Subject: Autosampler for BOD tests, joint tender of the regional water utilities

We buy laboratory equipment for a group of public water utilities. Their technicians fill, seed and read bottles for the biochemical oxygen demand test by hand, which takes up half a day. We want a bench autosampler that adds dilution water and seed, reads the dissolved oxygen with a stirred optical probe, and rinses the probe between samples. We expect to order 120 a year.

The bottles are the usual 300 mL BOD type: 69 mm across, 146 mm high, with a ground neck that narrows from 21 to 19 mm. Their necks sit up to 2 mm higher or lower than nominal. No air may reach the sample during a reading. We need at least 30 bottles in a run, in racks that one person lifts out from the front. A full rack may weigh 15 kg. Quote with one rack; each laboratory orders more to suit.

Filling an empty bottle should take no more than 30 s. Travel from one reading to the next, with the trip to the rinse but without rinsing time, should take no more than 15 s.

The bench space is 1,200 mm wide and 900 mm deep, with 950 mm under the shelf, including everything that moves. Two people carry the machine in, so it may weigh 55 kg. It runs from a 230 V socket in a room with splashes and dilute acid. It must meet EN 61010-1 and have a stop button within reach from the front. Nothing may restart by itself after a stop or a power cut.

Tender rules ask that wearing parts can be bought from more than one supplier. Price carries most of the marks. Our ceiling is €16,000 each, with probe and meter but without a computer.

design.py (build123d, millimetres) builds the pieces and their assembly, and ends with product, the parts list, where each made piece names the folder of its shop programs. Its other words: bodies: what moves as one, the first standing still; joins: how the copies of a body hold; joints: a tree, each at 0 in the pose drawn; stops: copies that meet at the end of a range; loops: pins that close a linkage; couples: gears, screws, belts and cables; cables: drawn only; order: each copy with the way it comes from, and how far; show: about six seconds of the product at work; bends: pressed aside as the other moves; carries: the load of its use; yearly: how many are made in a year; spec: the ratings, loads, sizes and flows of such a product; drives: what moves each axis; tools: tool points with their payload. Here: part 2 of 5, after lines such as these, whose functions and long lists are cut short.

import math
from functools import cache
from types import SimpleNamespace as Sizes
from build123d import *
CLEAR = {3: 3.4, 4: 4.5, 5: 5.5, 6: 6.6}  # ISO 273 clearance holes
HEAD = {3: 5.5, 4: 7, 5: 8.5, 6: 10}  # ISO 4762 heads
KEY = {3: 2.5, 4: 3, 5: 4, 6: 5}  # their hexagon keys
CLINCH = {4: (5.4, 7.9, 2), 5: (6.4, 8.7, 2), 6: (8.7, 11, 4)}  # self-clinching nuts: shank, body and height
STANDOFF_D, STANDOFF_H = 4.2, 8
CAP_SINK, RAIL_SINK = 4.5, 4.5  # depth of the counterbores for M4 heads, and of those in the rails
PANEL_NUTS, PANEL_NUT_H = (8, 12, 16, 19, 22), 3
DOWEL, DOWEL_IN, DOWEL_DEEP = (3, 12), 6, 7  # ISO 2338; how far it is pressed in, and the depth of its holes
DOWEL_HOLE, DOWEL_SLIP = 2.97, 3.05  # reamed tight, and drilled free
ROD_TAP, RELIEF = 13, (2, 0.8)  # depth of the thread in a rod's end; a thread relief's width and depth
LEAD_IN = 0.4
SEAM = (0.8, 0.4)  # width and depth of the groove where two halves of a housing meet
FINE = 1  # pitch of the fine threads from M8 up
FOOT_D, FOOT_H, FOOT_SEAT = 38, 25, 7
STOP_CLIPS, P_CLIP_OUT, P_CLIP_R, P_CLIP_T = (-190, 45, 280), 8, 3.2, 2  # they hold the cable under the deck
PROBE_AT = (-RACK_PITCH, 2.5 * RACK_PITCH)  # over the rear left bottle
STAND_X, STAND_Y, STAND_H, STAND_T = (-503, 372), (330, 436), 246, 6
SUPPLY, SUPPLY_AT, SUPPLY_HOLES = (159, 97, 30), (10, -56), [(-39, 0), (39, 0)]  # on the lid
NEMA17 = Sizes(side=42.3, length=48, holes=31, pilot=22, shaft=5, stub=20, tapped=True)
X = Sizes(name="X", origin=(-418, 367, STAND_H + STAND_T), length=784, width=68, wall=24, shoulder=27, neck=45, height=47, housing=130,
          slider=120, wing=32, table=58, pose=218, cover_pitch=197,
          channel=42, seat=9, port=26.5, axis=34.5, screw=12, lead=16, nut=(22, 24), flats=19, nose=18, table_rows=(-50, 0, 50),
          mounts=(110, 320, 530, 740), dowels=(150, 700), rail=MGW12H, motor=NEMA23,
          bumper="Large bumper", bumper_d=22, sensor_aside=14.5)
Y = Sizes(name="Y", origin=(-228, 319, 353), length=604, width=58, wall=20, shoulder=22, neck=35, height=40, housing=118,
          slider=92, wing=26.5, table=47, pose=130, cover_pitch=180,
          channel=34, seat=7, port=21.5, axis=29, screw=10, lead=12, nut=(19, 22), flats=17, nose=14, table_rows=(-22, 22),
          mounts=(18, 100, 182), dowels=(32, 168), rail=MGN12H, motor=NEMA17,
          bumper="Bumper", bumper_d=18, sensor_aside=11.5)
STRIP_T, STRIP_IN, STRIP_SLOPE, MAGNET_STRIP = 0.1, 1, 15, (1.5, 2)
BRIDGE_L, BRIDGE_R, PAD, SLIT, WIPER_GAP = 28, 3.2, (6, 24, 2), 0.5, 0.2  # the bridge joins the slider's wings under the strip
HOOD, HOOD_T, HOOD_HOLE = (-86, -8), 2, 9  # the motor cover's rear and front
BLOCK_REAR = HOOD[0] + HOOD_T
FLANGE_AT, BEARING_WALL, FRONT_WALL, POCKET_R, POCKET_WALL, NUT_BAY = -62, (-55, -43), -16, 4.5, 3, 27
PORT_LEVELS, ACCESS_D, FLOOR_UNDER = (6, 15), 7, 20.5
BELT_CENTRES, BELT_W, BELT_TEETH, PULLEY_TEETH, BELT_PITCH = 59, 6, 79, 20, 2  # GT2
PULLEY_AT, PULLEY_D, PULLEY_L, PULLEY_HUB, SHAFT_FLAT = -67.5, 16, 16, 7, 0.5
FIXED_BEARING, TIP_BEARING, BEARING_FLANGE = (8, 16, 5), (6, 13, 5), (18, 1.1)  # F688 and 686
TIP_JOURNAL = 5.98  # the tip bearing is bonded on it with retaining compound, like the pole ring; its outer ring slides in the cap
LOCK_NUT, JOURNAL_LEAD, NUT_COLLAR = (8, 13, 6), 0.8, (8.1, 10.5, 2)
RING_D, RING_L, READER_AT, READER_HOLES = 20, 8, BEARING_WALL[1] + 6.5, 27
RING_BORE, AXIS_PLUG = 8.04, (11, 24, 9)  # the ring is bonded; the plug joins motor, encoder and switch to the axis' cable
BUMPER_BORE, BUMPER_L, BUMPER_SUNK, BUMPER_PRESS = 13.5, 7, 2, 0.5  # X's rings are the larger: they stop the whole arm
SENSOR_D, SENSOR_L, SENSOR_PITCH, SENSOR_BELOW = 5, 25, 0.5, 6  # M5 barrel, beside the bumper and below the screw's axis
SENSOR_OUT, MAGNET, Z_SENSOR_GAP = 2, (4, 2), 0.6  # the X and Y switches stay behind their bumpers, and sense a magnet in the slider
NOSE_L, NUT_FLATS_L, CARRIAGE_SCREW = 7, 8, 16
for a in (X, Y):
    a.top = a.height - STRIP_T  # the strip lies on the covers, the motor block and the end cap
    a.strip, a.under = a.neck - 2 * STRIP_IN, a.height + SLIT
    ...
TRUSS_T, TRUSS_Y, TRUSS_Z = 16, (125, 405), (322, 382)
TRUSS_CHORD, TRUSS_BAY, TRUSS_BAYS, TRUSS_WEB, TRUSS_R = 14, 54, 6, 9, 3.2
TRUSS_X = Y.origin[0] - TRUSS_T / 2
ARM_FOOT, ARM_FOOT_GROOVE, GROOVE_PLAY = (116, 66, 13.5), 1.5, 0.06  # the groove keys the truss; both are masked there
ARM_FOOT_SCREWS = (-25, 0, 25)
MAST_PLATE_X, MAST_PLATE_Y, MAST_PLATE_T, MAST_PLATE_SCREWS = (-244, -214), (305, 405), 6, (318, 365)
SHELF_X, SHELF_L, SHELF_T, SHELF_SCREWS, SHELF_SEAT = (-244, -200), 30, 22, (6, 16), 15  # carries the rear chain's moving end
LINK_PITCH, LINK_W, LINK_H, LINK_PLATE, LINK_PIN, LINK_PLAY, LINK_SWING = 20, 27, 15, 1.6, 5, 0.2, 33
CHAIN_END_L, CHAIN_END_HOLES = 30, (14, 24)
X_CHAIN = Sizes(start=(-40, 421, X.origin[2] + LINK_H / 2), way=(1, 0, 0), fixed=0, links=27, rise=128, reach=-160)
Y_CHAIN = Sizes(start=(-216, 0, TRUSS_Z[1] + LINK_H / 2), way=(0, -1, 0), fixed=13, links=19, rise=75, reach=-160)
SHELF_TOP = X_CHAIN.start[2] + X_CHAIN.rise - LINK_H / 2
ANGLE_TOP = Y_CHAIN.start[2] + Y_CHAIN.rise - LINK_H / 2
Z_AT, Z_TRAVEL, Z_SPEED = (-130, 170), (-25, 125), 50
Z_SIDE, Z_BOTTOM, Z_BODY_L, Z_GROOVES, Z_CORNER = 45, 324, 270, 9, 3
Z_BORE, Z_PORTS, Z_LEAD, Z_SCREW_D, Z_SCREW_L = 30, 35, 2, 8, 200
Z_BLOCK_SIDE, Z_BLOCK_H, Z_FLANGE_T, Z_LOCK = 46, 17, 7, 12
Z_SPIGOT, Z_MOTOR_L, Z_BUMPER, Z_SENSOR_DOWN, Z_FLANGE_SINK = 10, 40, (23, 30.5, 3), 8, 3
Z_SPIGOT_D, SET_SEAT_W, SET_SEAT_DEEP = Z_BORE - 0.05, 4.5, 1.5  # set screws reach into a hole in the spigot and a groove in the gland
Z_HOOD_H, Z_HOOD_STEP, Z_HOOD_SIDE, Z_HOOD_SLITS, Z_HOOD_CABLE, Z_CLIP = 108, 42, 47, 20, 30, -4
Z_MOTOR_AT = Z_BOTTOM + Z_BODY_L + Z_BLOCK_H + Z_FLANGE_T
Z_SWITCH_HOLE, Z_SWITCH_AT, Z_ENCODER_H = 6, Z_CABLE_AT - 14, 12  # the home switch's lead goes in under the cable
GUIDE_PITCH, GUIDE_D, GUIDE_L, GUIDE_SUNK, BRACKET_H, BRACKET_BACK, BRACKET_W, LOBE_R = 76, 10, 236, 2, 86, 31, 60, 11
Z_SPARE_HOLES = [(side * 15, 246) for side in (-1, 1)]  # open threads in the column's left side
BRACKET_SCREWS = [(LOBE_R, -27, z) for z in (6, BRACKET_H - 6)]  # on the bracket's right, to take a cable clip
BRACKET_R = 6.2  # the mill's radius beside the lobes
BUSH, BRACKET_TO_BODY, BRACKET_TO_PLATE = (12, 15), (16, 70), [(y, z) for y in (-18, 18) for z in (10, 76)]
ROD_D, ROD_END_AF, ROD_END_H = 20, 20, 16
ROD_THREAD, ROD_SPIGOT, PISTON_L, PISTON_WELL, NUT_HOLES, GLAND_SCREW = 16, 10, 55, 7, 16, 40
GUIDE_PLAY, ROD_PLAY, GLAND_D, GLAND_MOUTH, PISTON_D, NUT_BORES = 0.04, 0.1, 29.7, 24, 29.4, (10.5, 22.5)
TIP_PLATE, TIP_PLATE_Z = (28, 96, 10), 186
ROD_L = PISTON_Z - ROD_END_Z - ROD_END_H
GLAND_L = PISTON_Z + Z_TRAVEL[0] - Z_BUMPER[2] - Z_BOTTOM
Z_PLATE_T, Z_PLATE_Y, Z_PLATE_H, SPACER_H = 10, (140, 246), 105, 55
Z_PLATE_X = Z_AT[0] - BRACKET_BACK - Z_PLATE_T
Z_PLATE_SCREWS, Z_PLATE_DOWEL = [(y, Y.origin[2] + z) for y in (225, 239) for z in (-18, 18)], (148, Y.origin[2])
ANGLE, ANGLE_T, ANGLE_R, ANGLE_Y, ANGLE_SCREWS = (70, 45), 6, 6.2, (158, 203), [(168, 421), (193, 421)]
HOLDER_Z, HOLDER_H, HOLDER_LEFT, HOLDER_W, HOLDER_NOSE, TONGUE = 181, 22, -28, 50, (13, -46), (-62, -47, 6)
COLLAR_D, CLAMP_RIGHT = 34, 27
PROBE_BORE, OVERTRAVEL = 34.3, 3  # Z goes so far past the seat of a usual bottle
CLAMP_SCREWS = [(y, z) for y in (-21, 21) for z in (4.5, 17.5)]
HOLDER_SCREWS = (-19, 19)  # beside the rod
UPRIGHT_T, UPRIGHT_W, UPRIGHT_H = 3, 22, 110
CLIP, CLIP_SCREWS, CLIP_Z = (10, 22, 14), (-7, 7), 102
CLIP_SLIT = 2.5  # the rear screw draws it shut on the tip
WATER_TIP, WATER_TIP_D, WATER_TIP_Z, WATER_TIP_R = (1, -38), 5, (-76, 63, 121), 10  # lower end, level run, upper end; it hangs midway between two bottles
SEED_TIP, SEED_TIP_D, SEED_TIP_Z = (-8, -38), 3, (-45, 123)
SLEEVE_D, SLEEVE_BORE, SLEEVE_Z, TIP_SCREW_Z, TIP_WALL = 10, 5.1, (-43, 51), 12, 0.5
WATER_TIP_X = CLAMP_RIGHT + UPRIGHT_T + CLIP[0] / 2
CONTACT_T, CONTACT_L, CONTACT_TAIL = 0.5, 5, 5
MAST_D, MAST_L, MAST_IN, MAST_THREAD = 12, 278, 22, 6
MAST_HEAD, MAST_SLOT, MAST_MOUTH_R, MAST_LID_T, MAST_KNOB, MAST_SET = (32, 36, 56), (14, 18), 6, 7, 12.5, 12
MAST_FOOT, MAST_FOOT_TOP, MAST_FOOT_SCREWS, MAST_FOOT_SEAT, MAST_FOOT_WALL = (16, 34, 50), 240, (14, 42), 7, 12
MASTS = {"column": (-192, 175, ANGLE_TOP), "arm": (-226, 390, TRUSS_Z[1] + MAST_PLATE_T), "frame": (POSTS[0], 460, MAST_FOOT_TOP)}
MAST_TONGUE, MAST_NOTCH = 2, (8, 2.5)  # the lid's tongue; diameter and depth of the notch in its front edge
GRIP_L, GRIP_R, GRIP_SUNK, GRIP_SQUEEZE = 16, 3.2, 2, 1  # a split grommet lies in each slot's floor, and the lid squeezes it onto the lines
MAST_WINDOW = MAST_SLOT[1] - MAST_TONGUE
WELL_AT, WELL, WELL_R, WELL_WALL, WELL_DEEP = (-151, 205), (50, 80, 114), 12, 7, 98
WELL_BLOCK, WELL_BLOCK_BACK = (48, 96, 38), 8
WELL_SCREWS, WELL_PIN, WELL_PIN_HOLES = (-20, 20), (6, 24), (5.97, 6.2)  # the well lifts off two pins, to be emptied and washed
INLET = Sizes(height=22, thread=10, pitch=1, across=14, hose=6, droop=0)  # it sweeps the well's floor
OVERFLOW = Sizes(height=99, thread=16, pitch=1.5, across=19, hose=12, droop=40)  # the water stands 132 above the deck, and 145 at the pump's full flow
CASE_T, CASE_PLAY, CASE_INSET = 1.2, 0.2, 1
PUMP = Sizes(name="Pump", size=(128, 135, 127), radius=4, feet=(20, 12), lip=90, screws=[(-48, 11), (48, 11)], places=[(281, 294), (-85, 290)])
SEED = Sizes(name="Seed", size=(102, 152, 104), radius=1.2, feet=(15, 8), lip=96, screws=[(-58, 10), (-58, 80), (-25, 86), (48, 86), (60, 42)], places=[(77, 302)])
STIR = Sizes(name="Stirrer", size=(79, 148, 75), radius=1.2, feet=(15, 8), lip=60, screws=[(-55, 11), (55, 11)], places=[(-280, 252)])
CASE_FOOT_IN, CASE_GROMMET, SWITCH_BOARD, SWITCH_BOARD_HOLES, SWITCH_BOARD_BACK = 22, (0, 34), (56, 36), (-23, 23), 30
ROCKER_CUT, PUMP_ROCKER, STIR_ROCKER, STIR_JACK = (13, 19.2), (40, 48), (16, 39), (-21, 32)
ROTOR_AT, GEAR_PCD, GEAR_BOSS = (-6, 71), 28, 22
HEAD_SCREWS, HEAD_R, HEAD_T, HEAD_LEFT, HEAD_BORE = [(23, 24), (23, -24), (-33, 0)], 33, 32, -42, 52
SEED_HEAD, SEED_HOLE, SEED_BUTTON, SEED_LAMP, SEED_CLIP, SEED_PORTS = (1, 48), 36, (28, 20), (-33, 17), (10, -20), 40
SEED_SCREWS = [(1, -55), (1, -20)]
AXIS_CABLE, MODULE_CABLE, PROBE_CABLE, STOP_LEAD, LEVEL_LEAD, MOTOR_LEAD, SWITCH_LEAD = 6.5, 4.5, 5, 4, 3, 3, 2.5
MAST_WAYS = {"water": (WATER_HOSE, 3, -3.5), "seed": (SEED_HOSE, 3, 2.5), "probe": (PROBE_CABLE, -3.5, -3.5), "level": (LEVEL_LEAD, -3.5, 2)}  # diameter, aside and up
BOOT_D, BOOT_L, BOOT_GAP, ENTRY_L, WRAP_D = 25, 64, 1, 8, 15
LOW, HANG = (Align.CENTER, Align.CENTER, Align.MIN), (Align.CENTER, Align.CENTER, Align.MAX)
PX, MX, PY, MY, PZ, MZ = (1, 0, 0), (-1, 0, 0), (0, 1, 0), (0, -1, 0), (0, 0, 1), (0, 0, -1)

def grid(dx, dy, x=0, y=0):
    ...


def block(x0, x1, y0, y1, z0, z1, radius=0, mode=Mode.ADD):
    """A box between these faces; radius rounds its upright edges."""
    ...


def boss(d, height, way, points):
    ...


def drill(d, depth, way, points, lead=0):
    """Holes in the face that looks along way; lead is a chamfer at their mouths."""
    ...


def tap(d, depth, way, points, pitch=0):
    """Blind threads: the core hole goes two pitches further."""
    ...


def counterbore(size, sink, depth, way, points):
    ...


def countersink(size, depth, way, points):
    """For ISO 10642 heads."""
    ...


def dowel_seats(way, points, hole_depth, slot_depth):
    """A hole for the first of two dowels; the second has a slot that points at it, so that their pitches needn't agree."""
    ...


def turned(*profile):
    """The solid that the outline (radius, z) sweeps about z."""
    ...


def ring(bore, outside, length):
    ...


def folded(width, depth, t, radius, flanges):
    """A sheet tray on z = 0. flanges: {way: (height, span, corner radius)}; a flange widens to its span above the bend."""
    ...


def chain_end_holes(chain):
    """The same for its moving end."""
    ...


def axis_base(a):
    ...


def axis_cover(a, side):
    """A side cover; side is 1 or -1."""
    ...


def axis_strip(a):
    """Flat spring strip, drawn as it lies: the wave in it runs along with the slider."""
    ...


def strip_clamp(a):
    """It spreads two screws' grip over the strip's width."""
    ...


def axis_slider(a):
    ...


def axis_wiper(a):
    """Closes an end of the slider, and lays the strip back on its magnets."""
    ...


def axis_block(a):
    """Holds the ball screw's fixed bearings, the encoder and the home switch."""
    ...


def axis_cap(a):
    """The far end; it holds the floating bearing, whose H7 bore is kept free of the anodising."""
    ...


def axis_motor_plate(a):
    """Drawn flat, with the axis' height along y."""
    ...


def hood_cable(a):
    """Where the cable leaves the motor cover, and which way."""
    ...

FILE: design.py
def axis_hood(a):
    rear, front = HOOD
    with BuildPart() as hood:
        block(rear, front, -a.width / 2, a.width / 2, a.top, a.housing, 2)
        fillet(hood.edges().group_by(Axis.Z)[-1], 1.5)
        block(rear + HOOD_T, front - HOOD_T, HOOD_T - a.width / 2, a.width / 2 - HOOD_T, a.top, a.housing - HOOD_T, 1, Mode.SUBTRACT)
        block(rear, BLOCK_REAR, 2 - a.width / 2, a.width / 2 - 2, 0, a.top)  # its skirt shuts the block's rear
        drill(CLEAR[3], HOOD_T, MX, [(rear, v, w) for v, w in a.hood_screws])
        point, way = hood_cable(a)
        drill(HOOD_HOLE, HOOD_T, way, [point])
    return hood.part


def make_x_base():
    return axis_base(X)


def make_x_left_cover():
    return axis_cover(X, 1)


def make_x_right_cover():
    return axis_cover(X, -1)


def make_x_strip():
    return axis_strip(X)


def make_x_strip_clamp():
    return strip_clamp(X)


def make_x_slider():
    return axis_slider(X)


def make_x_wiper():
    return axis_wiper(X)


def make_x_motor_block():
    return axis_block(X)


def make_x_end_cap():
    return axis_cap(X)


def make_x_motor_plate():
    return axis_motor_plate(X)


def make_x_motor_cover():
    return axis_hood(X)


def make_y_base():
    return axis_base(Y)


def make_y_left_cover():
    return axis_cover(Y, 1)


def make_y_right_cover():
    return axis_cover(Y, -1)


def make_y_strip():
    return axis_strip(Y)


def make_y_strip_clamp():
    return strip_clamp(Y)


def make_y_slider():
    return axis_slider(Y)


def make_y_wiper():
    return axis_wiper(Y)


def make_y_motor_block():
    return axis_block(Y)


def make_y_end_cap():
    return axis_cap(Y)


def make_y_motor_plate():
    return axis_motor_plate(Y)


def make_y_motor_cover():
    return axis_hood(Y)


# ================================================================ arm root
X_TABLE = (X.origin[0] + X.pose, X.origin[1], X.origin[2] + X.table)
TRUSS_DOWELS = [(TRUSS_T / 2, Y.origin[1] - u, Y.origin[2] - Y.edge) for u in Y.dowels]


def make_arm_foot():
    middle, half, top = TRUSS_X - X_TABLE[0], (TRUSS_T + GROOVE_PLAY) / 2, ARM_FOOT[2]
    with BuildPart() as foot:
        Box(*ARM_FOOT, align=LOW)
        block(middle - half, middle + half, -ARM_FOOT[1], ARM_FOOT[1], top - ARM_FOOT_GROOVE, top, mode=Mode.SUBTRACT)
        counterbore(4, CAP_SINK + ARM_FOOT_GROOVE, top, PZ, [(x, y, top) for x, y in X.table_holes])
        dowel_seats(MZ, X.table_dowels, top, DOWEL_DEEP)
        counterbore(5, 5.5, top, MZ, [(middle, y) for y in ARM_FOOT_SCREWS])
    return foot.part


def make_truss():
    """About its middle plane; the arm's base is bolted to its right face."""
    low, high = TRUSS_Z[0] + TRUSS_CHORD, TRUSS_Z[1] - TRUSS_CHORD
    with BuildPart() as truss:
        block(-TRUSS_T / 2, TRUSS_T / 2, *TRUSS_Y, *TRUSS_Z)
        with BuildSketch(Plane.YZ) as windows:
            for k in range(TRUSS_BAYS):
                middle = TRUSS_Y[0] + TRUSS_WEB + TRUSS_BAY / 2 + k * (TRUSS_BAY / 2 + TRUSS_WEB)
                foot, peak = (high, low - TRUSS_R / 2) if k % 2 == 0 else (low, high + TRUSS_R / 2)
                with BuildLine():
                    Polyline((middle - TRUSS_BAY / 2, foot), (middle + TRUSS_BAY / 2, foot), (middle, peak), close=True)
                make_face()
            fillet(windows.vertices(), TRUSS_R)
        extrude(amount=TRUSS_T, both=True, mode=Mode.SUBTRACT)
        counterbore(4, 8, TRUSS_T, MX, [(-TRUSS_T / 2, Y.origin[1] - u, Y.origin[2] + side * Y.edge) for u in Y.mounts for side in (-1, 1)])
        dowel_seats(PX, TRUSS_DOWELS, DOWEL_DEEP, DOWEL_DEEP)
        tap(5, 10, MZ, [(0, X_TABLE[1] + y, TRUSS_Z[0]) for y in ARM_FOOT_SCREWS])
        tap(4, 8, PZ, [(0, y, TRUSS_Z[1]) for y in MAST_PLATE_SCREWS])
        tap(4, 11.5, PY, [(0, TRUSS_Y[1], SHELF_TOP - z) for z in SHELF_SCREWS])
    return truss.part


def make_mast_plate():
    with BuildPart() as plate:
        block(*MAST_PLATE_X, *MAST_PLATE_Y, 0, MAST_PLATE_T, 2)
        drill(CLEAR[4], MAST_PLATE_T, MZ, [(TRUSS_X, y) for y in MAST_PLATE_SCREWS])
        countersink(MAST_THREAD, MAST_PLATE_T, MZ, [MASTS["arm"][:2]])
    return plate.part


def make_chain_shelf():
    with BuildPart() as shelf:
        block(*SHELF_X, TRUSS_Y[1], TRUSS_Y[1] + SHELF_L, -SHELF_T, 0)
        block(TRUSS_X + TRUSS_T / 2, SHELF_X[1], TRUSS_Y[1], TRUSS_Y[1] + 3, -SHELF_T, 0, mode=Mode.SUBTRACT)  # clears the motor cover's screws
        counterbore(4, SHELF_L - SHELF_SEAT, SHELF_L, PY, [(TRUSS_X, TRUSS_Y[1] + SHELF_L, -z) for z in SHELF_SCREWS])
        tap(3, 6, PZ, [(x, y, 0) for x, y, z in chain_end_holes(X_CHAIN)])
        side, height = Y.hood_screws[1]
        drill(ACCESS_D, SHELF_L, PY, [(Y.origin[0] + height, TRUSS_Y[1] + SHELF_L, Y.origin[2] + side - SHELF_TOP)])  # the way to the upper one
    return shelf.part


# ================================================================ Z column
SPACER_SCREWS = [(Y.origin[1] - Y.pose + u, Y.origin[2] + v) for u, v in Y.table_holes]


def make_spacer():
    """Between the Y slider and the Z plate."""
    middle = Y.origin[2]
    with BuildPart() as spacer:
        block(0, Z_PLATE_T, *Z_PLATE_Y, middle - SPACER_H / 2, middle + SPACER_H / 2)
        counterbore(4, Z_PLATE_T - CAP_SINK, Z_PLATE_T, PX, [(Z_PLATE_T, y, z) for y, z in SPACER_SCREWS])
        drill(4, Z_PLATE_T, MX, [(0, y, z) for y, z in Z_PLATE_SCREWS])  # tapped M4
        drill(DOWEL_HOLE, Z_PLATE_T, MX, [(0, *Z_PLATE_DOWEL)])  # reamed for the dowel
    return spacer.part


def make_z_plate():
    with BuildPart() as plate:
        block(0, Z_PLATE_T, *Z_PLATE_Y, Z_BOTTOM, Z_BOTTOM + Z_PLATE_H)
        counterbore(4, CAP_SINK, Z_PLATE_T, MX, [(0, Z_AT[1] + y, Z_BOTTOM + z) for y, z in BRACKET_TO_PLATE] + [(0, y, z) for y, z in ANGLE_SCREWS])
        drill(CLEAR[4], Z_PLATE_T, MX, [(0, y, z) for y, z in Z_PLATE_SCREWS])
        drill(DOWEL_SLIP, Z_PLATE_T, MX, [(0, *Z_PLATE_DOWEL)])
    return plate.part


ANGLE_X = Z_PLATE_X + Z_PLATE_T + ANGLE_T


def angle_section():
    with BuildSketch() as section:
        Rectangle(*ANGLE, align=Align.MAX)
        with Locations((-ANGLE_T, -ANGLE_T)):
            Rectangle(*ANGLE, align=Align.MAX, mode=Mode.SUBTRACT)
        fillet(section.vertices().sort_by_distance((0, 0))[0], ANGLE_T)
        fillet(section.vertices().sort_by_distance((-ANGLE_T, -ANGLE_T))[0], ANGLE_R)
    return section.sketch


def make_chain_angle():
    """About its outer corner; it carries the arm chain's moving end and a mast."""
    with BuildPart() as angle:
        extrude(Plane.XZ.offset(-ANGLE_Y[0]) * angle_section(), amount=ANGLE_Y[1] - ANGLE_Y[0], dir=PY)
        drill(4, ANGLE_T, PX, [(0, y, z - ANGLE_TOP) for y, z in ANGLE_SCREWS])  # tapped M4
        drill(3, ANGLE_T, PZ, [(x - ANGLE_X, y, 0) for x, y, z in chain_end_holes(Y_CHAIN)])  # tapped M3
        drill(CLEAR[MAST_THREAD], ANGLE_T, PZ, [(MASTS["column"][0] - ANGLE_X, MASTS["column"][1], 0)])
    return angle.part


def z_body_section():
    with BuildSketch() as section:
        RectangleRounded(Z_SIDE, Z_SIDE, Z_CORNER)
        with PolarLocations(Z_SIDE / 2, 4):
            with Locations((0, -Z_GROOVES), (0, Z_GROOVES)):
                RectangleRounded(4, 4, 1, mode=Mode.SUBTRACT)
        Circle(Z_BORE / 2, mode=Mode.SUBTRACT)
    return section.sketch


def make_z_body():
    half, wall = Z_SIDE / 2, (Z_SIDE - Z_BORE) / 2 + 0.5
    with BuildPart() as body:
        extrude(z_body_section(), amount=Z_BODY_L)
        tap(3, 10, PZ, [(x, y, Z_BODY_L) for x, y in grid(Z_PORTS, Z_PORTS)])
        drill(4, wall, MX, [(-half, 0, z) for z in BRACKET_TO_BODY])  # tapped M4
        tap(3, 4, MX, [(-half, y, z) for y, z in Z_SPARE_HOLES])
        for way in (PY, MY):
            drill(4, wall, way, [(0, way[1] * half, GLAND_SCREW)])  # tapped M4
        drill(SENSOR_D, wall, PY, [(0, half, Z_BODY_L - Z_SENSOR_DOWN)])  # tapped M5 x 0.5
    return body.part


def bracket_section():
    with BuildSketch() as section:
        with Locations((-BRACKET_BACK, 0)):
            Rectangle(BRACKET_BACK + LOBE_R, BRACKET_W, align=(Align.MIN, Align.CENTER))
        SlotCenterToCenter(GUIDE_PITCH, 2 * LOBE_R, 90)
        for x, radius in ((-BRACKET_BACK, 2), (-LOBE_R, BRACKET_R)):
            fillet([v for v in section.vertices() if abs(abs(v.Y) - BRACKET_W / 2) + abs(v.X - x) < 0.01], radius)
    return section.sketch


def make_guide_bracket():
    back = BRACKET_BACK - Z_SIDE / 2
    with BuildPart() as bracket:
        extrude(bracket_section(), amount=BRACKET_H)
        block(-Z_SIDE / 2, Z_SIDE, -Z_SIDE / 2 - 0.3, Z_SIDE / 2 + 0.3, 0, BRACKET_H, mode=Mode.SUBTRACT)  # the column's channel
        for way, z in ((PZ, BRACKET_H), (MZ, 0)):
            drill(BUSH[0], BRACKET_H, way, [(0, side * GUIDE_PITCH / 2, z) for side in (-1, 1)], LEAD_IN)
        counterbore(4, CAP_SINK, back, MX, [(-BRACKET_BACK, 0, z) for z in BRACKET_TO_BODY])
        drill(4, back, MX, [(-BRACKET_BACK, y, z) for y, z in BRACKET_TO_PLATE])  # tapped M4
        tap(3, 7, PX, BRACKET_SCREWS)
    return bracket.part


def make_z_block():
    half = Z_BLOCK_SIDE / 2
    with BuildPart() as top:
        block(-half, half, -half, half, 0, Z_BLOCK_H, 2)
        drill(Z_BORE, Z_BLOCK_H, PZ, [(0, 0, Z_BLOCK_H)], LEAD_IN)
        counterbore(3, 5, Z_BLOCK_H, PZ, [(x, y, Z_BLOCK_H) for x, y in grid(Z_PORTS, Z_PORTS)])
        drill(4, half, MY, [(0, -half, Z_LOCK)])  # tapped M4: it locks the motor flange
    return top.part


def make_z_flange():
    half = Z_BLOCK_SIDE / 2
    with BuildPart() as flange:
        block(-half, half, -half, half, 0, Z_FLANGE_T, 2)
        boss(Z_SPIGOT_D, Z_SPIGOT, MZ, [(0, 0, 0)])
        drill(SET_SEAT_W, SET_SEAT_DEEP, MY, [(0, -Z_SPIGOT_D / 2, Z_LOCK - Z_BLOCK_H)])
        drill(NEMA17.pilot + 0.25, Z_FLANGE_T + Z_SPIGOT, PZ, [(0, 0, Z_FLANGE_T)], LEAD_IN)  # the NEMA 17 pilot
        counterbore(3, Z_FLANGE_SINK, Z_FLANGE_T, MZ, grid(NEMA17.holes, NEMA17.holes))
    return flange.part


Z_HOOD_SCREWS = [(side * NEMA17.holes / 2, side * NEMA17.holes / 2) for side in (-1, 1)]  # into the motor's rear


def make_z_motor_cover():
    lower, upper, room = Z_BLOCK_SIDE / 2, Z_HOOD_SIDE / 2, NEMA17.side / 2 + 0.3
    with BuildPart() as hood:
        block(-upper, upper, -upper, upper, Z_HOOD_STEP, Z_HOOD_H, 4)
        fillet(hood.edges().group_by(Axis.Z)[-1], 2.5)
        block(-lower, lower, -lower, lower, 0, Z_HOOD_STEP, 2)
        block(-room, room, -room, room, 0, Z_HOOD_H - HOOD_T, 3, Mode.SUBTRACT)
        for x, y in Z_HOOD_SCREWS:
            block(x * 0.7, x * 1.42, y * 0.7, y * 1.42, Z_MOTOR_L, Z_HOOD_H - 1, 3)
        counterbore(3, Z_HOOD_H - Z_MOTOR_L - 4, Z_HOOD_H - Z_MOTOR_L, PZ, [(x, y, Z_HOOD_H) for x, y in Z_HOOD_SCREWS])
        with Locations(*[(side * Z_HOOD_SLITS / 2, -upper, Z_HOOD_STEP) for side in (-1, 1)]):
            Box(1, 2, 9, align=LOW, mode=Mode.SUBTRACT)
        with Locations(*[(side * lower, 0) for side in (-1, 1)]):
            Box(2 * SEAM[1], SEAM[0], Z_HOOD_STEP, align=LOW, mode=Mode.SUBTRACT)
        drill(HOOD_HOLE, upper - room, PY, [(0, upper, Z_HOOD_STEP + Z_HOOD_CABLE)])
        drill(Z_SWITCH_HOLE, upper - room, PY, [(0, upper, Z_SWITCH_AT - Z_MOTOR_AT)])
    return hood.part


def make_gland():
    """The rod's long polymer bush; the rod end draws back into its mouth"""
    r, bore, mouth, c = GLAND_D / 2, ROD_D / 2, GLAND_MOUTH / 2, LEAD_IN
    low, high = GLAND_SCREW - SET_SEAT_W / 2, GLAND_SCREW + SET_SEAT_W / 2
    return turned((mouth + c, 0), (r, 0), (r, low), (r - SET_SEAT_DEEP, low), (r - SET_SEAT_DEEP, high), (r, high), (r, GLAND_L - c), (r - c, GLAND_L),
                  (bore + c, GLAND_L), (bore, GLAND_L - c), (bore, ROD_END_H), (mouth, ROD_END_H), (mouth, c))


def spigot(shoulder, way):
    """The outline of a thread that goes into the rod, from its tip to its shoulder."""
    r, (width, depth) = ROD_THREAD / 2, RELIEF
    outline = [(0, ROD_SPIGOT), (r - 0.7, ROD_SPIGOT), (r, ROD_SPIGOT - 0.7), (r, width), (r - depth, width), (r - depth, 0)]
    return [(radius, shoulder + way * z) for radius, z in outline]


def make_piston():
    """It carries the lead nut"""
    r, c = PISTON_D / 2, LEAD_IN
    with BuildPart() as piston:
        add(turned(*spigot(0, -1), (r - c, 0), (r, c), (r, PISTON_L - c), (r - c, PISTON_L), (0, PISTON_L)))
        drill(NUT_BORES[0], PISTON_L + ROD_SPIGOT, PZ, [(0, 0, PISTON_L)])
        drill(NUT_BORES[1], PISTON_WELL, PZ, [(0, 0, PISTON_L)])
        tap(3, 8, PZ, [(x, y, PISTON_L - PISTON_WELL) for x, y in nut_holes()])
    return piston.part


def nut_holes():
    return [(NUT_HOLES / 2 * x, NUT_HOLES / 2 * y) for x, y, z in (PX, PY, MX, MY)]


def make_rod():
    r, c = (ROD_D - ROD_PLAY) / 2, LEAD_IN
    with BuildPart() as rod:
        add(turned((0, 0), (r - c, 0), (r, c), (r, ROD_L - c), (r - c, ROD_L), (0, ROD_L)))
        drill(ROD_THREAD - FINE, ROD_L, MZ, [(0, 0, 0)])
        for way, z in ((MZ, 0), (PZ, ROD_L)):
            drill(ROD_THREAD, ROD_SPIGOT + 2, way, [(0, 0, z)])  # tapped M16 x 1
    return rod.part


def make_rod_end():
    with BuildPart() as end:
        with BuildSketch():
            RegularPolygon(ROD_END_AF / 2, 6, major_radius=False)
        extrude(amount=ROD_END_H)
        add(turned(*spigot(ROD_END_H, 1), (0, ROD_END_H)))
        tap(6, ROD_TAP, MZ, [(0, 0, 0)])
    return end.part


def tapped_rod(d, length, thread):
    with BuildPart() as rod:
        Cylinder(d / 2, length, align=LOW)
        chamfer(rod.edges().filter_by(GeomType.CIRCLE), LEAD_IN)
        tap(thread, ROD_TAP, MZ, [(0, 0, 0)])
    return rod.part


def make_guide_rod():
    return tapped_rod(GUIDE_D - GUIDE_PLAY, GUIDE_L, 5)


def make_tip_plate():
    rods, t = [(0, side * GUIDE_PITCH / 2) for side in (-1, 1)], TIP_PLATE[2]
    with BuildPart() as plate:
        Box(*TIP_PLATE, align=LOW)
        fillet(plate.edges().filter_by(Axis.Z), 1)
        drill(GUIDE_D, GUIDE_SUNK, PZ, [(x, y, t) for x, y in rods], LEAD_IN)
        counterbore(5, 5, t, MZ, rods)
        counterbore(6, 6.2, t, MZ, [(0, 0)])
        drill(4, t, MZ, [(0, y) for y in HOLDER_SCREWS])  # tapped M4
    return plate.part


# ================================================================ probe head
def holder_screws():
    return [(Z_AT[0] - PROBE_AT[0], Z_AT[1] - PROBE_AT[1] + y) for y in HOLDER_SCREWS]


def make_probe_holder():
    (nose_x, nose_y), half = HOLDER_NOSE, HOLDER_W / 2
    with BuildPart() as holder:
        block(HOLDER_LEFT, 0, nose_y, half, 0, HOLDER_H)
        block(HOLDER_LEFT, nose_x, nose_y, -half - 3, 0, HOLDER_H)
        fillet(holder.edges().filter_by(Axis.Z).sort_by_distance((0, -half - 3, HOLDER_H / 2))[0], 2.6)
        block(TONGUE[0], HOLDER_LEFT, nose_y, TONGUE[2], 0, TIP_PLATE_Z - HOLDER_Z)  # reaches under the tip plate
        fillet(holder.edges().filter_by(Axis.Z).sort_by_distance((HOLDER_LEFT, TONGUE[2], 1))[0], 2.6)
        drill(PROBE_BORE, HOLDER_H, MZ, [(0, 0)])
        drill(CLEAR[4], HOLDER_H, MZ, holder_screws())
        drill(SLEEVE_D + 0.1, HOLDER_H, MZ, [WATER_TIP])
        drill(SEED_TIP_D + 0.1, HOLDER_H, MZ, [SEED_TIP])
        tap(3, 11, PX, [(0, y, z) for y, z in CLAMP_SCREWS])
        drill(3, nose_x - WATER_TIP[0], PX, [(nose_x, WATER_TIP[1], TIP_SCREW_Z)])  # tapped M3
        tap(3, SEED_TIP[1] - nose_y + 3, MY, [(SEED_TIP[0], nose_y, TIP_SCREW_Z)])
    return holder.part


def make_probe_clamp():
    half = HOLDER_W / 2
    with BuildPart() as clamp:
        block(0, CLAMP_RIGHT, -half, half, 0, HOLDER_H)
        drill(PROBE_BORE, HOLDER_H, MZ, [(0, 0)])
        block(0, CLAMP_RIGHT, -half, 2 - half, HOLDER_H / 2 - 3, HOLDER_H / 2 + 3, mode=Mode.SUBTRACT)  # a groove along its front
        drill(CLEAR[3], CLAMP_RIGHT, PX, [(CLAMP_RIGHT, y, z) for y, z in CLAMP_SCREWS])
        tap(3, 6.5, PX, [(CLAMP_RIGHT, 0, HOLDER_H / 2)])  # for the upright
    return clamp.part


def make_upright():
    """Drawn flat; it holds the water tip's upper end."""
    with BuildPart() as upright:
        with BuildSketch() as outline:
            Rectangle(HOLDER_W, HOLDER_H, align=(Align.CENTER, Align.MIN))
            Rectangle(UPRIGHT_W, UPRIGHT_H, align=(Align.CENTER, Align.MIN))
            fillet(outline.vertices(), 2)
        extrude(amount=UPRIGHT_T)
        drill(CLEAR[3], UPRIGHT_T, MZ, CLAMP_SCREWS)
        countersink(3, UPRIGHT_T, PZ, [(0, HOLDER_H / 2, UPRIGHT_T)])
        drill(3, UPRIGHT_T, MZ, [(y, CLIP_Z) for y in CLIP_SCREWS])  # tapped M3
    return upright.part


def make_tip_clip():
    with BuildPart() as clip:
        Box(*CLIP)
        drill(WATER_TIP_D + 0.05, CLIP[2], PZ, [(0, 0, CLIP[2] / 2)])
        block(-CLIP_SLIT / 2, CLIP_SLIT / 2, 0, CLIP[1], -CLIP[2], CLIP[2], mode=Mode.SUBTRACT)
        drill(CLEAR[3], CLIP[0], PX, [(CLIP[0] / 2, y, 0) for y in CLIP_SCREWS])
    return clip.part


def water_tip_corners():
    low, run, high = WATER_TIP_Z
    return [(WATER_TIP_X, 0, high), (WATER_TIP_X, 0, run), (WATER_TIP_X, WATER_TIP[1], run), (*WATER_TIP, run), (*WATER_TIP, low)]


def make_water_tip():
    """Insulated by its sleeve and clip, it is the live electrode of the level sensor. Its end is straight"""
    corners = water_tip_corners()
    with BuildPart() as tip:
        with BuildLine():
            FilletPolyline(*corners, radius=WATER_TIP_R)
        with BuildSketch(Plane(origin=corners[0], z_dir=PZ)):
            Circle(WATER_TIP_D / 2)
            Circle(WATER_TIP_D / 2 - TIP_WALL, mode=Mode.SUBTRACT)
        sweep()
    return tip.part


def make_tip_sleeve():
    r, bore, length = SLEEVE_D / 2, SLEEVE_BORE / 2, SLEEVE_Z[1] - SLEEVE_Z[0]
    return turned((bore, 0), (r - LEAD_IN, 0), (r, LEAD_IN), (r, length - LEAD_IN), (r - LEAD_IN, length), (bore, length))


def make_seed_tip():
    return ring(SEED_TIP_D - 2 * TIP_WALL, SEED_TIP_D, SEED_TIP_Z[1] - SEED_TIP_Z[0])


# ================================================================ hose masts and rinse station
def make_mast():
    return tapped_rod(MAST_D, MAST_L, MAST_THREAD)


def make_mast_head():
    width, depth, height = MAST_HEAD
    with BuildPart() as head:
        block(-width / 2, width / 2, -depth / 2, depth / 2, 0, height, 3)
        block(-width, width, -MAST_SLOT[0] / 2, MAST_SLOT[0] / 2, height - MAST_SLOT[1], height, mode=Mode.SUBTRACT)
        fillet([e for e in head.edges().filter_by(Axis.Z) if abs(e.center().Y) < MAST_SLOT[0] / 2 + 0.01], MAST_MOUTH_R)  # the lines bend round these
        block(-GRIP_L / 2, GRIP_L / 2, -MAST_SLOT[0] / 2, MAST_SLOT[0] / 2, height - MAST_SLOT[1] - GRIP_SUNK, height, GRIP_R, Mode.SUBTRACT)  # the grommet's seat
        drill(MAST_D + 0.1, MAST_IN, MZ, [(0, 0, 0)], LEAD_IN)
        drill(4, width / 2, PX, [(width / 2, 0, MAST_SET)])  # tapped M4
        tap(5, 15, PZ, [(0, MAST_KNOB, height)])
    return head.part


def make_mast_lid():
    width, depth, height = MAST_HEAD
    with BuildPart() as lid:
        block(-width / 2, width / 2, -depth / 2, depth / 2, 0, MAST_LID_T, 3)
        block(-width / 2, width / 2, 0.2 - MAST_SLOT[0] / 2, MAST_SLOT[0] / 2 - 0.2, -MAST_TONGUE, 0)  # its tongue keeps it from turning, and presses the grommet
        drill(MAST_NOTCH[0], MAST_LID_T, MZ, [(0, MAST_NOTCH[1] - MAST_NOTCH[0] / 2 - depth / 2, 0)])
        drill(CLEAR[5], MAST_LID_T, MZ, [(0, MAST_KNOB, 0)])
    return lid.part


def make_mast_foot():
    """On the middle post's rear edge; its top is z = 0."""
    width, length, height = MAST_FOOT
    with BuildPart() as foot:
        block(-width / 2, width / 2, 0, length, -height, 0)
        counterbore(MAST_THREAD, height - MAST_FOOT_SEAT, height, MZ, [(0, MASTS["frame"][1] - STAND_Y[1], -height)])
        counterbore(4, length - MAST_FOOT_WALL, length, PY, [(0, length, -z) for z in MAST_FOOT_SCREWS])
    return foot.part

def make_rinse_well():
    width, length, height = WELL
    with BuildPart() as well:
        block(-width / 2, width / 2, -length / 2, length / 2, 0, height, WELL_R)
        with BuildSketch(Plane.XY.offset(height)):
            SlotOverall(length - 2 * WELL_WALL, width - 2 * WELL_WALL, 90)
        extrude(amount=-WELL_DEEP, mode=Mode.SUBTRACT)
        drill(WELL_PIN_HOLES[1], WELL_PIN[1] / 2 + 1, MZ, [(0, y, 0) for y in WELL_SCREWS], LEAD_IN)
        for port in (INLET, OVERFLOW):
            drill(port.thread, 2 * WELL_WALL, PY, [(0, length / 2, port.height)])  # tapped
    return well.part


def make_well_block():
    width, length, height = WELL_BLOCK
    with BuildPart() as stand:
        block(-width / 2, width / 2, WELL_BLOCK_BACK - length / 2, WELL_BLOCK_BACK + length / 2, 0, height, 3)
        tap(5, 15, MZ, [(0, y, 0) for y in WELL_SCREWS])
        drill(WELL_PIN_HOLES[0], WELL_PIN[1] / 2 + 1, PZ, [(0, y, height) for y in WELL_SCREWS])  # reamed
    return stand.part


# ================================================================ module cases
def chassis_size(m):
    return m.size[0] - 2 * (CASE_T + CASE_PLAY), m.size[1] - 2 * CASE_INSET, m.size[2] - CASE_T - CASE_PLAY


def on_front(m, point, out=0):
    return (point[0], -chassis_size(m)[1] / 2 - out, point[1])


def board_spots(m):
    return [(x, chassis_size(m)[1] / 2 - SWITCH_BOARD_BACK) for x in SWITCH_BOARD_HOLES]


def gear_holes():
    return grid(GEAR_PCD / math.sqrt(2), GEAR_PCD / math.sqrt(2), *ROTOR_AT)


def case_chassis(m, holes, rocker=None):
    """Floor, front and rear in one sheet; holes: {diameter: points on the front}."""
    width, depth, height = chassis_size(m)
    with BuildPart() as chassis:
        panel, lip = (height, width, m.radius), (m.lip, 0, 2)
        add(folded(width, depth, CASE_T, CASE_T, {PX: lip, MX: lip, PY: panel, MY: panel}))
        for way in (PX, MX):
            drill(2.3, CASE_T, way, [(way[0] * width / 2, y, z) for y, z in m.screws])
        drill(STANDOFF_D, CASE_T, MZ, board_spots(m))
        drill(10, CASE_T, PY, [(CASE_GROMMET[0], depth / 2, CASE_GROMMET[1])])
        for d, points in holes.items():
            drill(d, CASE_T, MY, [on_front(m, p) for p in points])
        if rocker:
            with Locations(on_front(m, rocker)):
                Box(ROCKER_CUT[0], 4 * CASE_T, ROCKER_CUT[1], mode=Mode.SUBTRACT)
    return chassis.part


def case_cover(m):
    """Drawn upside down."""
    width, depth, height = m.size
    with BuildPart() as cover:
        add(folded(width, depth, CASE_T, m.radius, {PX: (height, 0, 1), MX: (height, 0, 1)}))
        for way in (PX, MX):
            drill(CLEAR[3], CASE_T, way, [(way[0] * width / 2, y, height - z) for y, z in m.screws])
    return cover.part


def make_pump_chassis():
    head = [(ROTOR_AT[0] + x, ROTOR_AT[1] + z) for x, z in HEAD_SCREWS]
    return case_chassis(PUMP, {GEAR_BOSS + 0.2: [ROTOR_AT], CLEAR[3]: gear_holes(), CLINCH[4][0]: head}, PUMP_ROCKER)


def make_seed_chassis():
    with BuildPart() as chassis:
        add(case_chassis(SEED, {SEED_HOLE: [SEED_HEAD], 12.2: [SEED_BUTTON], 8.2: [SEED_LAMP]}))
        drill(CLEAR[4], CASE_T, MZ, SEED_SCREWS)
    return chassis.part


def make_stirrer_chassis():
    return case_chassis(STIR, {12.2: [STIR_JACK]}, STIR_ROCKER)


def make_pump_cover():
    return case_cover(PUMP)


def make_seed_cover():
    return case_cover(SEED)


def make_stirrer_cover():
    return case_cover(STIR)


# ================================================================ bought: fasteners
def hexagon(across, z0, z1, mode=Mode.ADD):
    with BuildSketch(Plane.XY.offset(z0), mode=Mode.PRIVATE) as plan:
        RegularPolygon(across / 2, 6, major_radius=False)
    extrude(plan.sketch, amount=z1 - z0, mode=mode)


@cache
def make_screw(name):
    """An ISO or tapping screw by its name; the face that bears on the work is z = 0."""
    kind, size = name.split()
    d, length = map(float, size.lstrip("M").split("x"))
    r = d / 2
    shank = [(0, -length), (0.78 * r, -length), (r, 0.12 * d - length)]
    if kind == "ISO4762":
        head, key = [(r, 0), (HEAD[d] / 2, 0), (HEAD[d] / 2, 0.9 * d), (0.45 * HEAD[d], d), (0, d)], KEY[d]
    elif kind == "ISO7380":
        head, key = [(r, 0), (0.95 * d, 0), (0.95 * d, 0.08 * d), (0.86 * d, 0.22 * d), (0.64 * d, 0.42 * d), (0.4 * d, 0.55 * d), (0, 0.55 * d)], 0.63 * d
    elif kind == "ISO10642":
        head, key = [(r, -0.62 * d), (1.12 * d, 0), (0, 0)], 0.6 * d
    elif kind == "ISO4026":
        head, key = [(r, 0), (0, 0)], 0.5 * d
    else:
        head, key = [(r, 0), (0.94 * d, 0), (0.94 * d, 0.42 * d), (0.8 * d, 0.66 * d), (0.55 * d, 0.8 * d), (0, 0.8 * d)], 0
    top = head[-1][1]
    with BuildPart() as screw:
        add(turned(*shank, *head))
        if key:
            hexagon(key, top - 0.4 * d, top, Mode.SUBTRACT)
        else:
            with Locations((0, 0, top)):
                with PolarLocations(0, 2, angular_range=180):
                    Box(d, 0.25 * d, d, mode=Mode.SUBTRACT)  # cross recess
    return screw.part


def make_nut(d, across, height):
    with BuildPart() as nut:
        hexagon(across, 0, height)
        drill(d, height, MZ, [(0, 0)])
    return nut.part


def make_panel_nut(d):
    return make_nut(d, d + 3, PANEL_NUT_H)


def make_stud():
    """A self-clinching stud; the knurled head that it holds by lies flush in the sheet, and is left off"""
    return turned((0, 0), (2, 0), (2, 11.5), (1.55, 12), (0, 12))


def make_clinch_nut(d):
    shank, body, height = CLINCH[d]
    return turned((d / 2, -0.9), (shank / 2, -0.9), (shank / 2, 0), (body / 2, 0), (body / 2, height), (d / 2, height))


def make_dowel(d, length):
    r, c = d / 2, d / 10
    return turned((0, 0), (r - c, 0), (r, c), (r, length - c), (r - c, length), (0, length))


def make_thumb_screw():
    with BuildPart() as screw:
        add(turned((0, -20), (2.5, -20), (2.5, 0), (5, 0), (5, 3), (9.5, 3), (9.5, 7.5), (8.5, 8.5), (0, 8.5)))
        with Locations((0, 0, 3)):
            with PolarLocations(9.9, 16):
                Cylinder(0.9, 6, align=LOW, mode=Mode.SUBTRACT)
    return screw.part


def make_deck_foot():
    return turned((3.2, 0), (FOOT_D / 2, 0), (16.3, 2 - FOOT_H), (14.5, -FOOT_H), (6.5, -FOOT_H), (6.5, -FOOT_SEAT), (3.2, -FOOT_SEAT))


def make_case_foot(d, height):
    return turned((0, 0), (d / 2, 0), (d / 2 - 1, 1.5 - height), (d / 2 - 2.5, -height), (0, -height))


def make_cable_entry():
    r, bore = HOOD_HOLE / 2, AXIS_CABLE / 2
    return turned((bore, ENTRY_L), (4, ENTRY_L), (r + 1.5, 0), (r, 0), (r, -HOOD_T), (r + 0.8, -HOOD_T), (r, -HOOD_T - 1), (bore, -HOOD_T - 1))


def make_cable_boot():
    """One half of an in-line connector."""
    r, end, neck = BOOT_D / 2, BOOT_L / 2, AXIS_CABLE / 2
    return turned((neck, BOOT_GAP / 2), (r, BOOT_GAP / 2), (r, 9), (neck + 1, end), (neck, end))


def make_axis_plug():
    """A keyed plug, latched in its socket"""
    depth, width, height = AXIS_PLUG
    with BuildPart() as plug:
        Box(depth, width, height - 3, align=LOW)
        Box(depth - 3, width - 3, height, align=LOW)
        block(depth / 2 - 1.5, depth / 2, -2, 2, 0, height - 1)  # latch
    return plug.part


def make_tip_contact(d):
    """It is pushed onto a tube along z from +x; the core is crimped in its tail."""
    r = d / 2
    with BuildPart() as contact:
        add(ring(d, d + 2 * CONTACT_T, CONTACT_L))
        block(-d, 0, -0.85 * r, 0.85 * r, 0, CONTACT_L, mode=Mode.SUBTRACT)
        boss(2, CONTACT_TAIL, PX, [(r + 0.1, 0, CONTACT_L / 2)])
    return contact.part


def make_ring_terminal():
    with BuildPart() as terminal:
        boss(8, 0.5, PZ, [(0, 0)])
        block(0, 8, -1.5, 1.5, 0, 0.5)
        boss(4, 8, PX, [(6, 0, 2)])
        drill(4.3, 0.5, MZ, [(0, 0)])
    return terminal.part


def make_grommet(hole, panel, ways):
    """It grips each cable that passes; ways: (diameter, x, y)."""
    r, lip = hole / 2, hole / 2 + 2
    with BuildPart() as grommet:
        add(turned((0, 2), (lip - 1, 2), (lip, 0), (r, 0), (r, -panel), (r + 0.8, -panel), (r, -panel - 2), (0, -panel - 2)))
        for d, x, y in ways:
            drill(d, panel + 4, PZ, [(x, y, 2)])
    return grommet.part


def make_mast_grommet():
    """About the middle of a mast head's window, at its free height"""
    with BuildPart() as grommet:
        block(-GRIP_L / 2, GRIP_L / 2, -MAST_SLOT[0] / 2, MAST_SLOT[0] / 2, -MAST_WINDOW / 2 - GRIP_SUNK, MAST_WINDOW / 2 + GRIP_SQUEEZE, GRIP_R)
        for d, side, up in MAST_WAYS.values():
            drill(d, GRIP_L, PX, [(GRIP_L / 2, side, up)])
    return grommet.part


def make_p_clip():
    """Its tab lies on z = 0; the cable runs along y."""
    with BuildPart() as clip:
        block(-5, P_CLIP_OUT, -5, 5, 0, P_CLIP_T)
        boss(2 * P_CLIP_R, 10, PY, [(P_CLIP_OUT, -5, P_CLIP_R)])
        drill(STOP_LEAD, 10, PY, [(P_CLIP_OUT, 5, P_CLIP_R)])
        drill(CLEAR[3], P_CLIP_T, MZ, [(0, 0)])
    return clip.part


# ================================================================ bought: guides and drives
def rail_section(rail, play):
    with BuildSketch(Plane.YZ) as section:
        Rectangle(rail.width + 2 * play, rail.height + play, align=(Align.CENTER, Align.MIN))
        with Locations(*[(side * (rail.width / 2 + play + 0.3), 0.65 * rail.height) for side in (-1, 1)]):
            Circle(1.4 - play, mode=Mode.SUBTRACT)  # ball tracks
    return section.sketch


def make_rail(a):
    with BuildPart() as rail:
        extrude(rail_section(a.rail, 0), amount=a.rail_length / 2, both=True)
        holes = [(u - a.length / 2, 0, a.rail.height) for u in a.rail_holes]
        drill(a.rail.bores[0], a.rail.height, PZ, holes)
        drill(a.rail.bores[1], RAIL_SINK, PZ, holes)
    return rail.part


def make_magnet_strip(a):
    with BuildPart() as strip:
        Box(a.length, *MAGNET_STRIP, align=HANG)
    return strip.part


def make_slide_pad():
    with BuildPart() as pad:
        Box(*PAD, align=LOW)
        fillet(pad.edges().filter_by(Axis.Y).group_by(Axis.Z)[-1], 1.5)
    return pad.part


def make_carriage(rail):
    length, width = rail.block
    with BuildPart() as carriage:
        block(7 - length / 2, length / 2 - 7, -width / 2, width / 2, rail.gap, rail.top)
        block(-length / 2, length / 2, 0.4 - width / 2, width / 2 - 0.4, rail.gap, rail.top - 0.5)  # end caps and seals
        extrude(rail_section(rail, 0.05), amount=length, both=True, mode=Mode.SUBTRACT)
        drill(3, rail.deep, PZ, [(x, y, rail.top) for x, y in grid(rail.holes, rail.holes)])
    return carriage.part


SHOULDER_AT = BEARING_WALL[1] + BEARING_FLANGE[1] + RING_L
COLLAR_AT = BEARING_WALL[0] - BEARING_FLANGE[1]
LOCK_NUT_AT = COLLAR_AT - NUT_COLLAR[2]
THREAD_AT = PULLEY_AT + 1 + JOURNAL_LEAD


def make_ball_screw(a):
    """Along z, in the axis' lengths; its ends are machined by its maker."""
    r, journal, end, tip = a.screw / 2, FIXED_BEARING[0] / 2, TIP_BEARING[0] / 2, a.length + BUMPER_SUNK
    drive, seat = PULLEY_AT - PULLEY_L + 0.5, TIP_JOURNAL / 2
    with BuildPart() as screw:
        add(turned((0, drive), (end - 0.4, drive), (end, drive + 0.4), (end, PULLEY_AT + 1), (journal - JOURNAL_LEAD, PULLEY_AT + 1), (journal, THREAD_AT),
                   (journal, SHOULDER_AT), (r, SHOULDER_AT), (r, tip - 1), (end + 1, tip - 1),
                   (end + 1, tip), (seat, tip), (seat, tip + TIP_BEARING[2] - 0.4), (seat - 0.4, tip + TIP_BEARING[2]), (0, tip + TIP_BEARING[2])))
        block(end - SHAFT_FLAT, r, -r, r, drive, PULLEY_AT, mode=Mode.SUBTRACT)  # the flat for the pulley's set screw
    return screw.part


def make_ball_nut(a):
    """A round nut with a threaded nose, and two flats for the spanner."""
    d, length = a.nut
    with BuildPart() as nut:
        add(turned((a.screw / 2, -NOSE_L), (a.nose / 2, -NOSE_L), (a.nose / 2, 0), (d / 2, 0), (d / 2, length - 0.6), (d / 2 - 0.6, length), (a.screw / 2, length)))
        for side in (-1, 1):
            block(side * a.flats / 2, side * d, -d, d, length / 2 - NUT_FLATS_L / 2, length / 2 + NUT_FLATS_L / 2, mode=Mode.SUBTRACT)
    return nut.part


def make_inner_ring(size):
    return ring(size[0], size[0] * 1.33, size[2])


def make_outer_ring(size, flange=(0, 0)):
    """With its balls and shields; a flange lies at z = 0."""
    bore, outside, width = size
    shield, land = bore * 0.665 + 0.05, outside / 2 - 1
    with BuildPart() as outer:
        add(turned((shield, 0.4), (land, 0.4), (land, 0), (outside / 2, 0), (outside / 2, width), (land, width), (land, width - 0.4), (shield, width - 0.4)))
        if flange[0]:
            add(ring(2 * land, *flange))
    return outer.part


def stepper_case(m, length):
    """Its flange is z = 0, its body lies below."""
    holes = grid(m.holes, m.holes)
    with BuildPart() as case:
        Box(m.side, m.side, length, align=HANG)
        chamfer(case.edges().filter_by(Axis.Z), 4.5)
        boss(m.pilot, 2 if m.tapped else 1.6, PZ, [(0, 0)])
        drill(m.shaft + 0.1, length - 2, PZ, [(0, 0, 2)])
        drill(m.side - 16, length - 18, PZ, [(0, 0, -9)])  # the rotor's room
        if m.tapped:
            drill(3, 4.5, PZ, holes)
            drill(3, 5, MZ, [(x, y, -length) for x, y in holes])
        else:
            drill(5.1, 5, PZ, holes)
            for x, y in holes:
                block(x * 0.8, x * 1.5, y * 0.8, y * 1.5, -length, -5, 4, Mode.SUBTRACT)
    return case.part


def stepper_rotor(m, length, shaft_length):
    with BuildPart() as rotor:
        boss(m.shaft, length - 4.5 + shaft_length, PZ, [(0, 0, 4.5 - length)])
        boss(m.side - 16.6, length - 20, MZ, [(0, 0, -10)])
    return rotor.part


def make_stepper_case(m):
    return stepper_case(m, m.length)


def make_stepper_shaft(m):
    with BuildPart() as shaft:
        add(stepper_rotor(m, m.length, m.stub))
        block(m.shaft / 2 - SHAFT_FLAT, m.shaft, -m.shaft, m.shaft, 2.5, m.stub, mode=Mode.SUBTRACT)  # its flat
    return shaft.part


Z_MOTOR = Sizes(**{**vars(NEMA17), "shaft": Z_SCREW_D})


def make_z_motor():
    return stepper_case(Z_MOTOR, Z_MOTOR_L)


def make_lead_screw():
    return stepper_rotor(Z_MOTOR, Z_MOTOR_L, Z_SCREW_L)


def make_z_encoder():
    with BuildPart() as encoder:
        Cylinder(14, Z_ENCODER_H, align=HANG)
        fillet(encoder.edges().group_by(Axis.Z)[0], 2)
        block(-7, 7, -19, 0, -9, 0)  # its socket
    return encoder.part


def make_lead_nut():
    with BuildPart() as nut:
        add(turned((Z_SCREW_D / 2, 3.5), (11, 3.5), (11, 0), (5.1, 0), (5.1, -11.5), (Z_SCREW_D / 2, -11.5)))
        drill(3.5, 3.5, MZ, nut_holes())
    return nut.part


BELT_R = PULLEY_TEETH * BELT_PITCH / (2 * math.pi)


def make_pulley(bore):
    """Its hub stands on z = 0; the set screw points along x."""
    with BuildPart() as pulley:
        with BuildSketch():
            Circle(BELT_R - 0.26)
            with PolarLocations(BELT_R - 0.36, PULLEY_TEETH):
                Circle(0.7, mode=Mode.SUBTRACT)
        extrude(amount=PULLEY_L)
        boss(PULLEY_D, PULLEY_HUB + 1, PZ, [(0, 0, 0)])
        boss(PULLEY_D, 1, MZ, [(0, 0, PULLEY_L)])
        drill(bore, PULLEY_L, MZ, [(0, 0)])
        drill(3, PULLEY_D / 2, PX, [(PULLEY_D / 2, 0, PULLEY_HUB / 2 + 0.5)])
    return pulley.part


def make_belt():
    """Round a pulley at the origin and one along x."""
    def on_belt(s, out):
        half, r = BELT_TEETH * BELT_PITCH / 2, BELT_R + out
        far, s = divmod(s % (2 * half), half)
        turn = math.pi / 2 - max(s - BELT_CENTRES, 0) / BELT_R
        x, y = min(s, BELT_CENTRES) + r * math.cos(turn), r * math.sin(turn)
        return (BELT_CENTRES - x, -y) if far else (x, y)

    tooth = [(-0.6, -0.22), (-0.3, -0.9), (0.3, -0.9), (0.6, -0.22)]
    with BuildPart() as belt:
        with BuildSketch():
            with Locations((BELT_CENTRES / 2, 0)):
                SlotCenterToCenter(BELT_CENTRES, 2 * BELT_R + 0.8)
            Polygon(*[on_belt(k * BELT_PITCH + s, out) for k in range(BELT_TEETH) for s, out in tooth][::-1], align=None, mode=Mode.SUBTRACT)
        extrude(amount=BELT_W / 2, both=True)
    return belt.part


def make_pole_ring():
    bore = RING_BORE / 2
    return turned((bore, 0), (bore + 1.25, 0), (bore + 1.25, 1.5), (RING_D / 2, 1.5), (RING_D / 2, RING_L), (bore + LEAD_IN, RING_L), (bore, RING_L - LEAD_IN))


def make_encoder_reader():
    with BuildPart() as reader:
        Box(10, 18, FLOOR_UNDER - RING_D / 2 - 0.5, align=LOW)
        Box(10, READER_HOLES + 7, 3, align=LOW)
        drill(CLEAR[3], 3, MZ, [(0, side * READER_HOLES / 2) for side in (-1, 1)])
    return reader.part


def make_home_switch():
    """Its sensing face is z = 0."""
    return turned((0, 0), (SENSOR_D / 2, 0), (SENSOR_D / 2, -SENSOR_L), (0, -SENSOR_L))


def make_magnet():
    d, height = MAGNET
    return turned((0, 0), (d / 2, 0), (d / 2, -height), (0, -height))


# ================================================================ bought: drag chain
def link_cheeks(bore, pin):
    """The two side plates of a link: eyes outside at the origin, pins inside one pitch on."""
    side, reach = LINK_W / 2, LINK_PITCH - LINK_H / 2 - 0.5
    with BuildPart() as cheeks:
        if bore:
            with BuildSketch(Plane.XZ.offset(side - LINK_PLATE)):
                Circle(LINK_H / 2)
                Rectangle(reach, LINK_H, align=(Align.MIN, Align.CENTER))
                Circle(LINK_PIN / 2 + LINK_PLAY / 2, mode=Mode.SUBTRACT)
            extrude(amount=LINK_PLATE)
        if pin:
            with BuildSketch(Plane.XZ.offset(side - 2 * LINK_PLATE - LINK_PLAY)):
                with Locations((LINK_PITCH, 0)):
                    Circle(LINK_H / 2)
                    Rectangle(reach, LINK_H, align=(Align.MAX, Align.CENTER))
            extrude(amount=LINK_PLATE)
            boss(LINK_PIN, LINK_PLATE + LINK_PLAY, PY, [(LINK_PITCH, -side, 0)])
        block(LINK_PITCH - reach, reach, -side, 2 * LINK_PLATE + LINK_PLAY - side, -LINK_H / 2, LINK_H / 2)
        mirror(about=Plane.XZ)
    return cheeks.part


LINK_ROOM = LINK_W / 2 - LINK_PLATE - LINK_PLAY


def make_chain_link():
    """It bends toward +z."""
    with BuildPart() as link:
        add(link_cheeks(True, True))
        block(5, 17, -LINK_ROOM, LINK_ROOM, -LINK_H / 2, LINK_PLATE - LINK_H / 2)
        block(8, 12, -LINK_ROOM, LINK_ROOM, LINK_H / 2 - LINK_PLATE, LINK_H / 2)
    return link.part


def make_chain_start():
    with BuildPart() as start:
        add(link_cheeks(False, True))
        block(LINK_PITCH - CHAIN_END_L, 10, -LINK_W / 2, LINK_W / 2, -LINK_H / 2, LINK_H / 2)
        block(LINK_PITCH - CHAIN_END_L, 10, LINK_PLATE - LINK_ROOM, LINK_ROOM - LINK_PLATE, LINK_PLATE - LINK_H / 2, LINK_H / 2, mode=Mode.SUBTRACT)
        drill(CLEAR[3], LINK_PLATE, MZ, [(LINK_PITCH - s, 0, -LINK_H / 2) for s in CHAIN_END_HOLES])
    return start.part


def make_chain_end():
    with BuildPart() as end:
        add(link_cheeks(True, False))
        block(10, CHAIN_END_L, -LINK_W / 2, LINK_W / 2, -LINK_H / 2, LINK_H / 2)
        block(10, CHAIN_END_L, LINK_PLATE - LINK_ROOM, LINK_ROOM - LINK_PLATE, -LINK_H / 2, LINK_H / 2 - LINK_PLATE, mode=Mode.SUBTRACT)
        drill(CLEAR[3], LINK_PLATE, PZ, [(s, 0, LINK_H / 2) for s in CHAIN_END_HOLES])
    return end.part


def make_hose_clip():
    """A self-adhesive ring clip; the hoses run along y."""
    with BuildPart() as clip:
        Box(24, 20, 2, align=LOW)
        with BuildSketch(Plane.XZ):
            with Locations((0, 12)):
                Circle(11)
                Circle(9, mode=Mode.SUBTRACT)
            with Locations((4, 22)):
                Rectangle(2, 6, mode=Mode.SUBTRACT)
        extrude(amount=7, both=True)
    return clip.part


# ================================================================ bought: electrics
def make_supply():
    length, width, height = SUPPLY
    with BuildPart() as supply:
        block(-length / 2, length / 2 - 17, -width / 2, width / 2, 0, height)
        block(-length / 2, length / 2, -width / 2, width / 2, 0, 4)
        block(length / 2 - 17, length / 2 - 2, -45, 23, 0, 17)
        boss(6.5, 2.5, PZ, [(length / 2 - 9, -39.5 + 9.5 * k, 17) for k in range(7)])  # terminals
        with Locations((-8.5, 0, height)):
            with GridLocations(12, 12, 10, 7):
                Cylinder(3, 2, mode=Mode.SUBTRACT)
        drill(3, 3.5, MZ, SUPPLY_HOLES)
    return supply.part


def snap_in(cut, bezel, depth, panel):
    """The housing of a panel part, with a barb at each end."""
    with BuildPart() as housing:
        Box(*bezel, align=LOW)
        Box(cut[0] - 0.2, cut[1] - 0.2, depth, align=HANG)
        with BuildSketch(Plane.YZ):
            with Locations((0, -panel)):
                Polygon((-cut[1] / 2 - 0.5, 0), (0.1 - cut[1] / 2, -4), (cut[1] / 2 - 0.1, -4), (cut[1] / 2 + 0.5, 0), align=None)
        extrude(amount=0.25 * cut[0], both=True)
    return housing.part
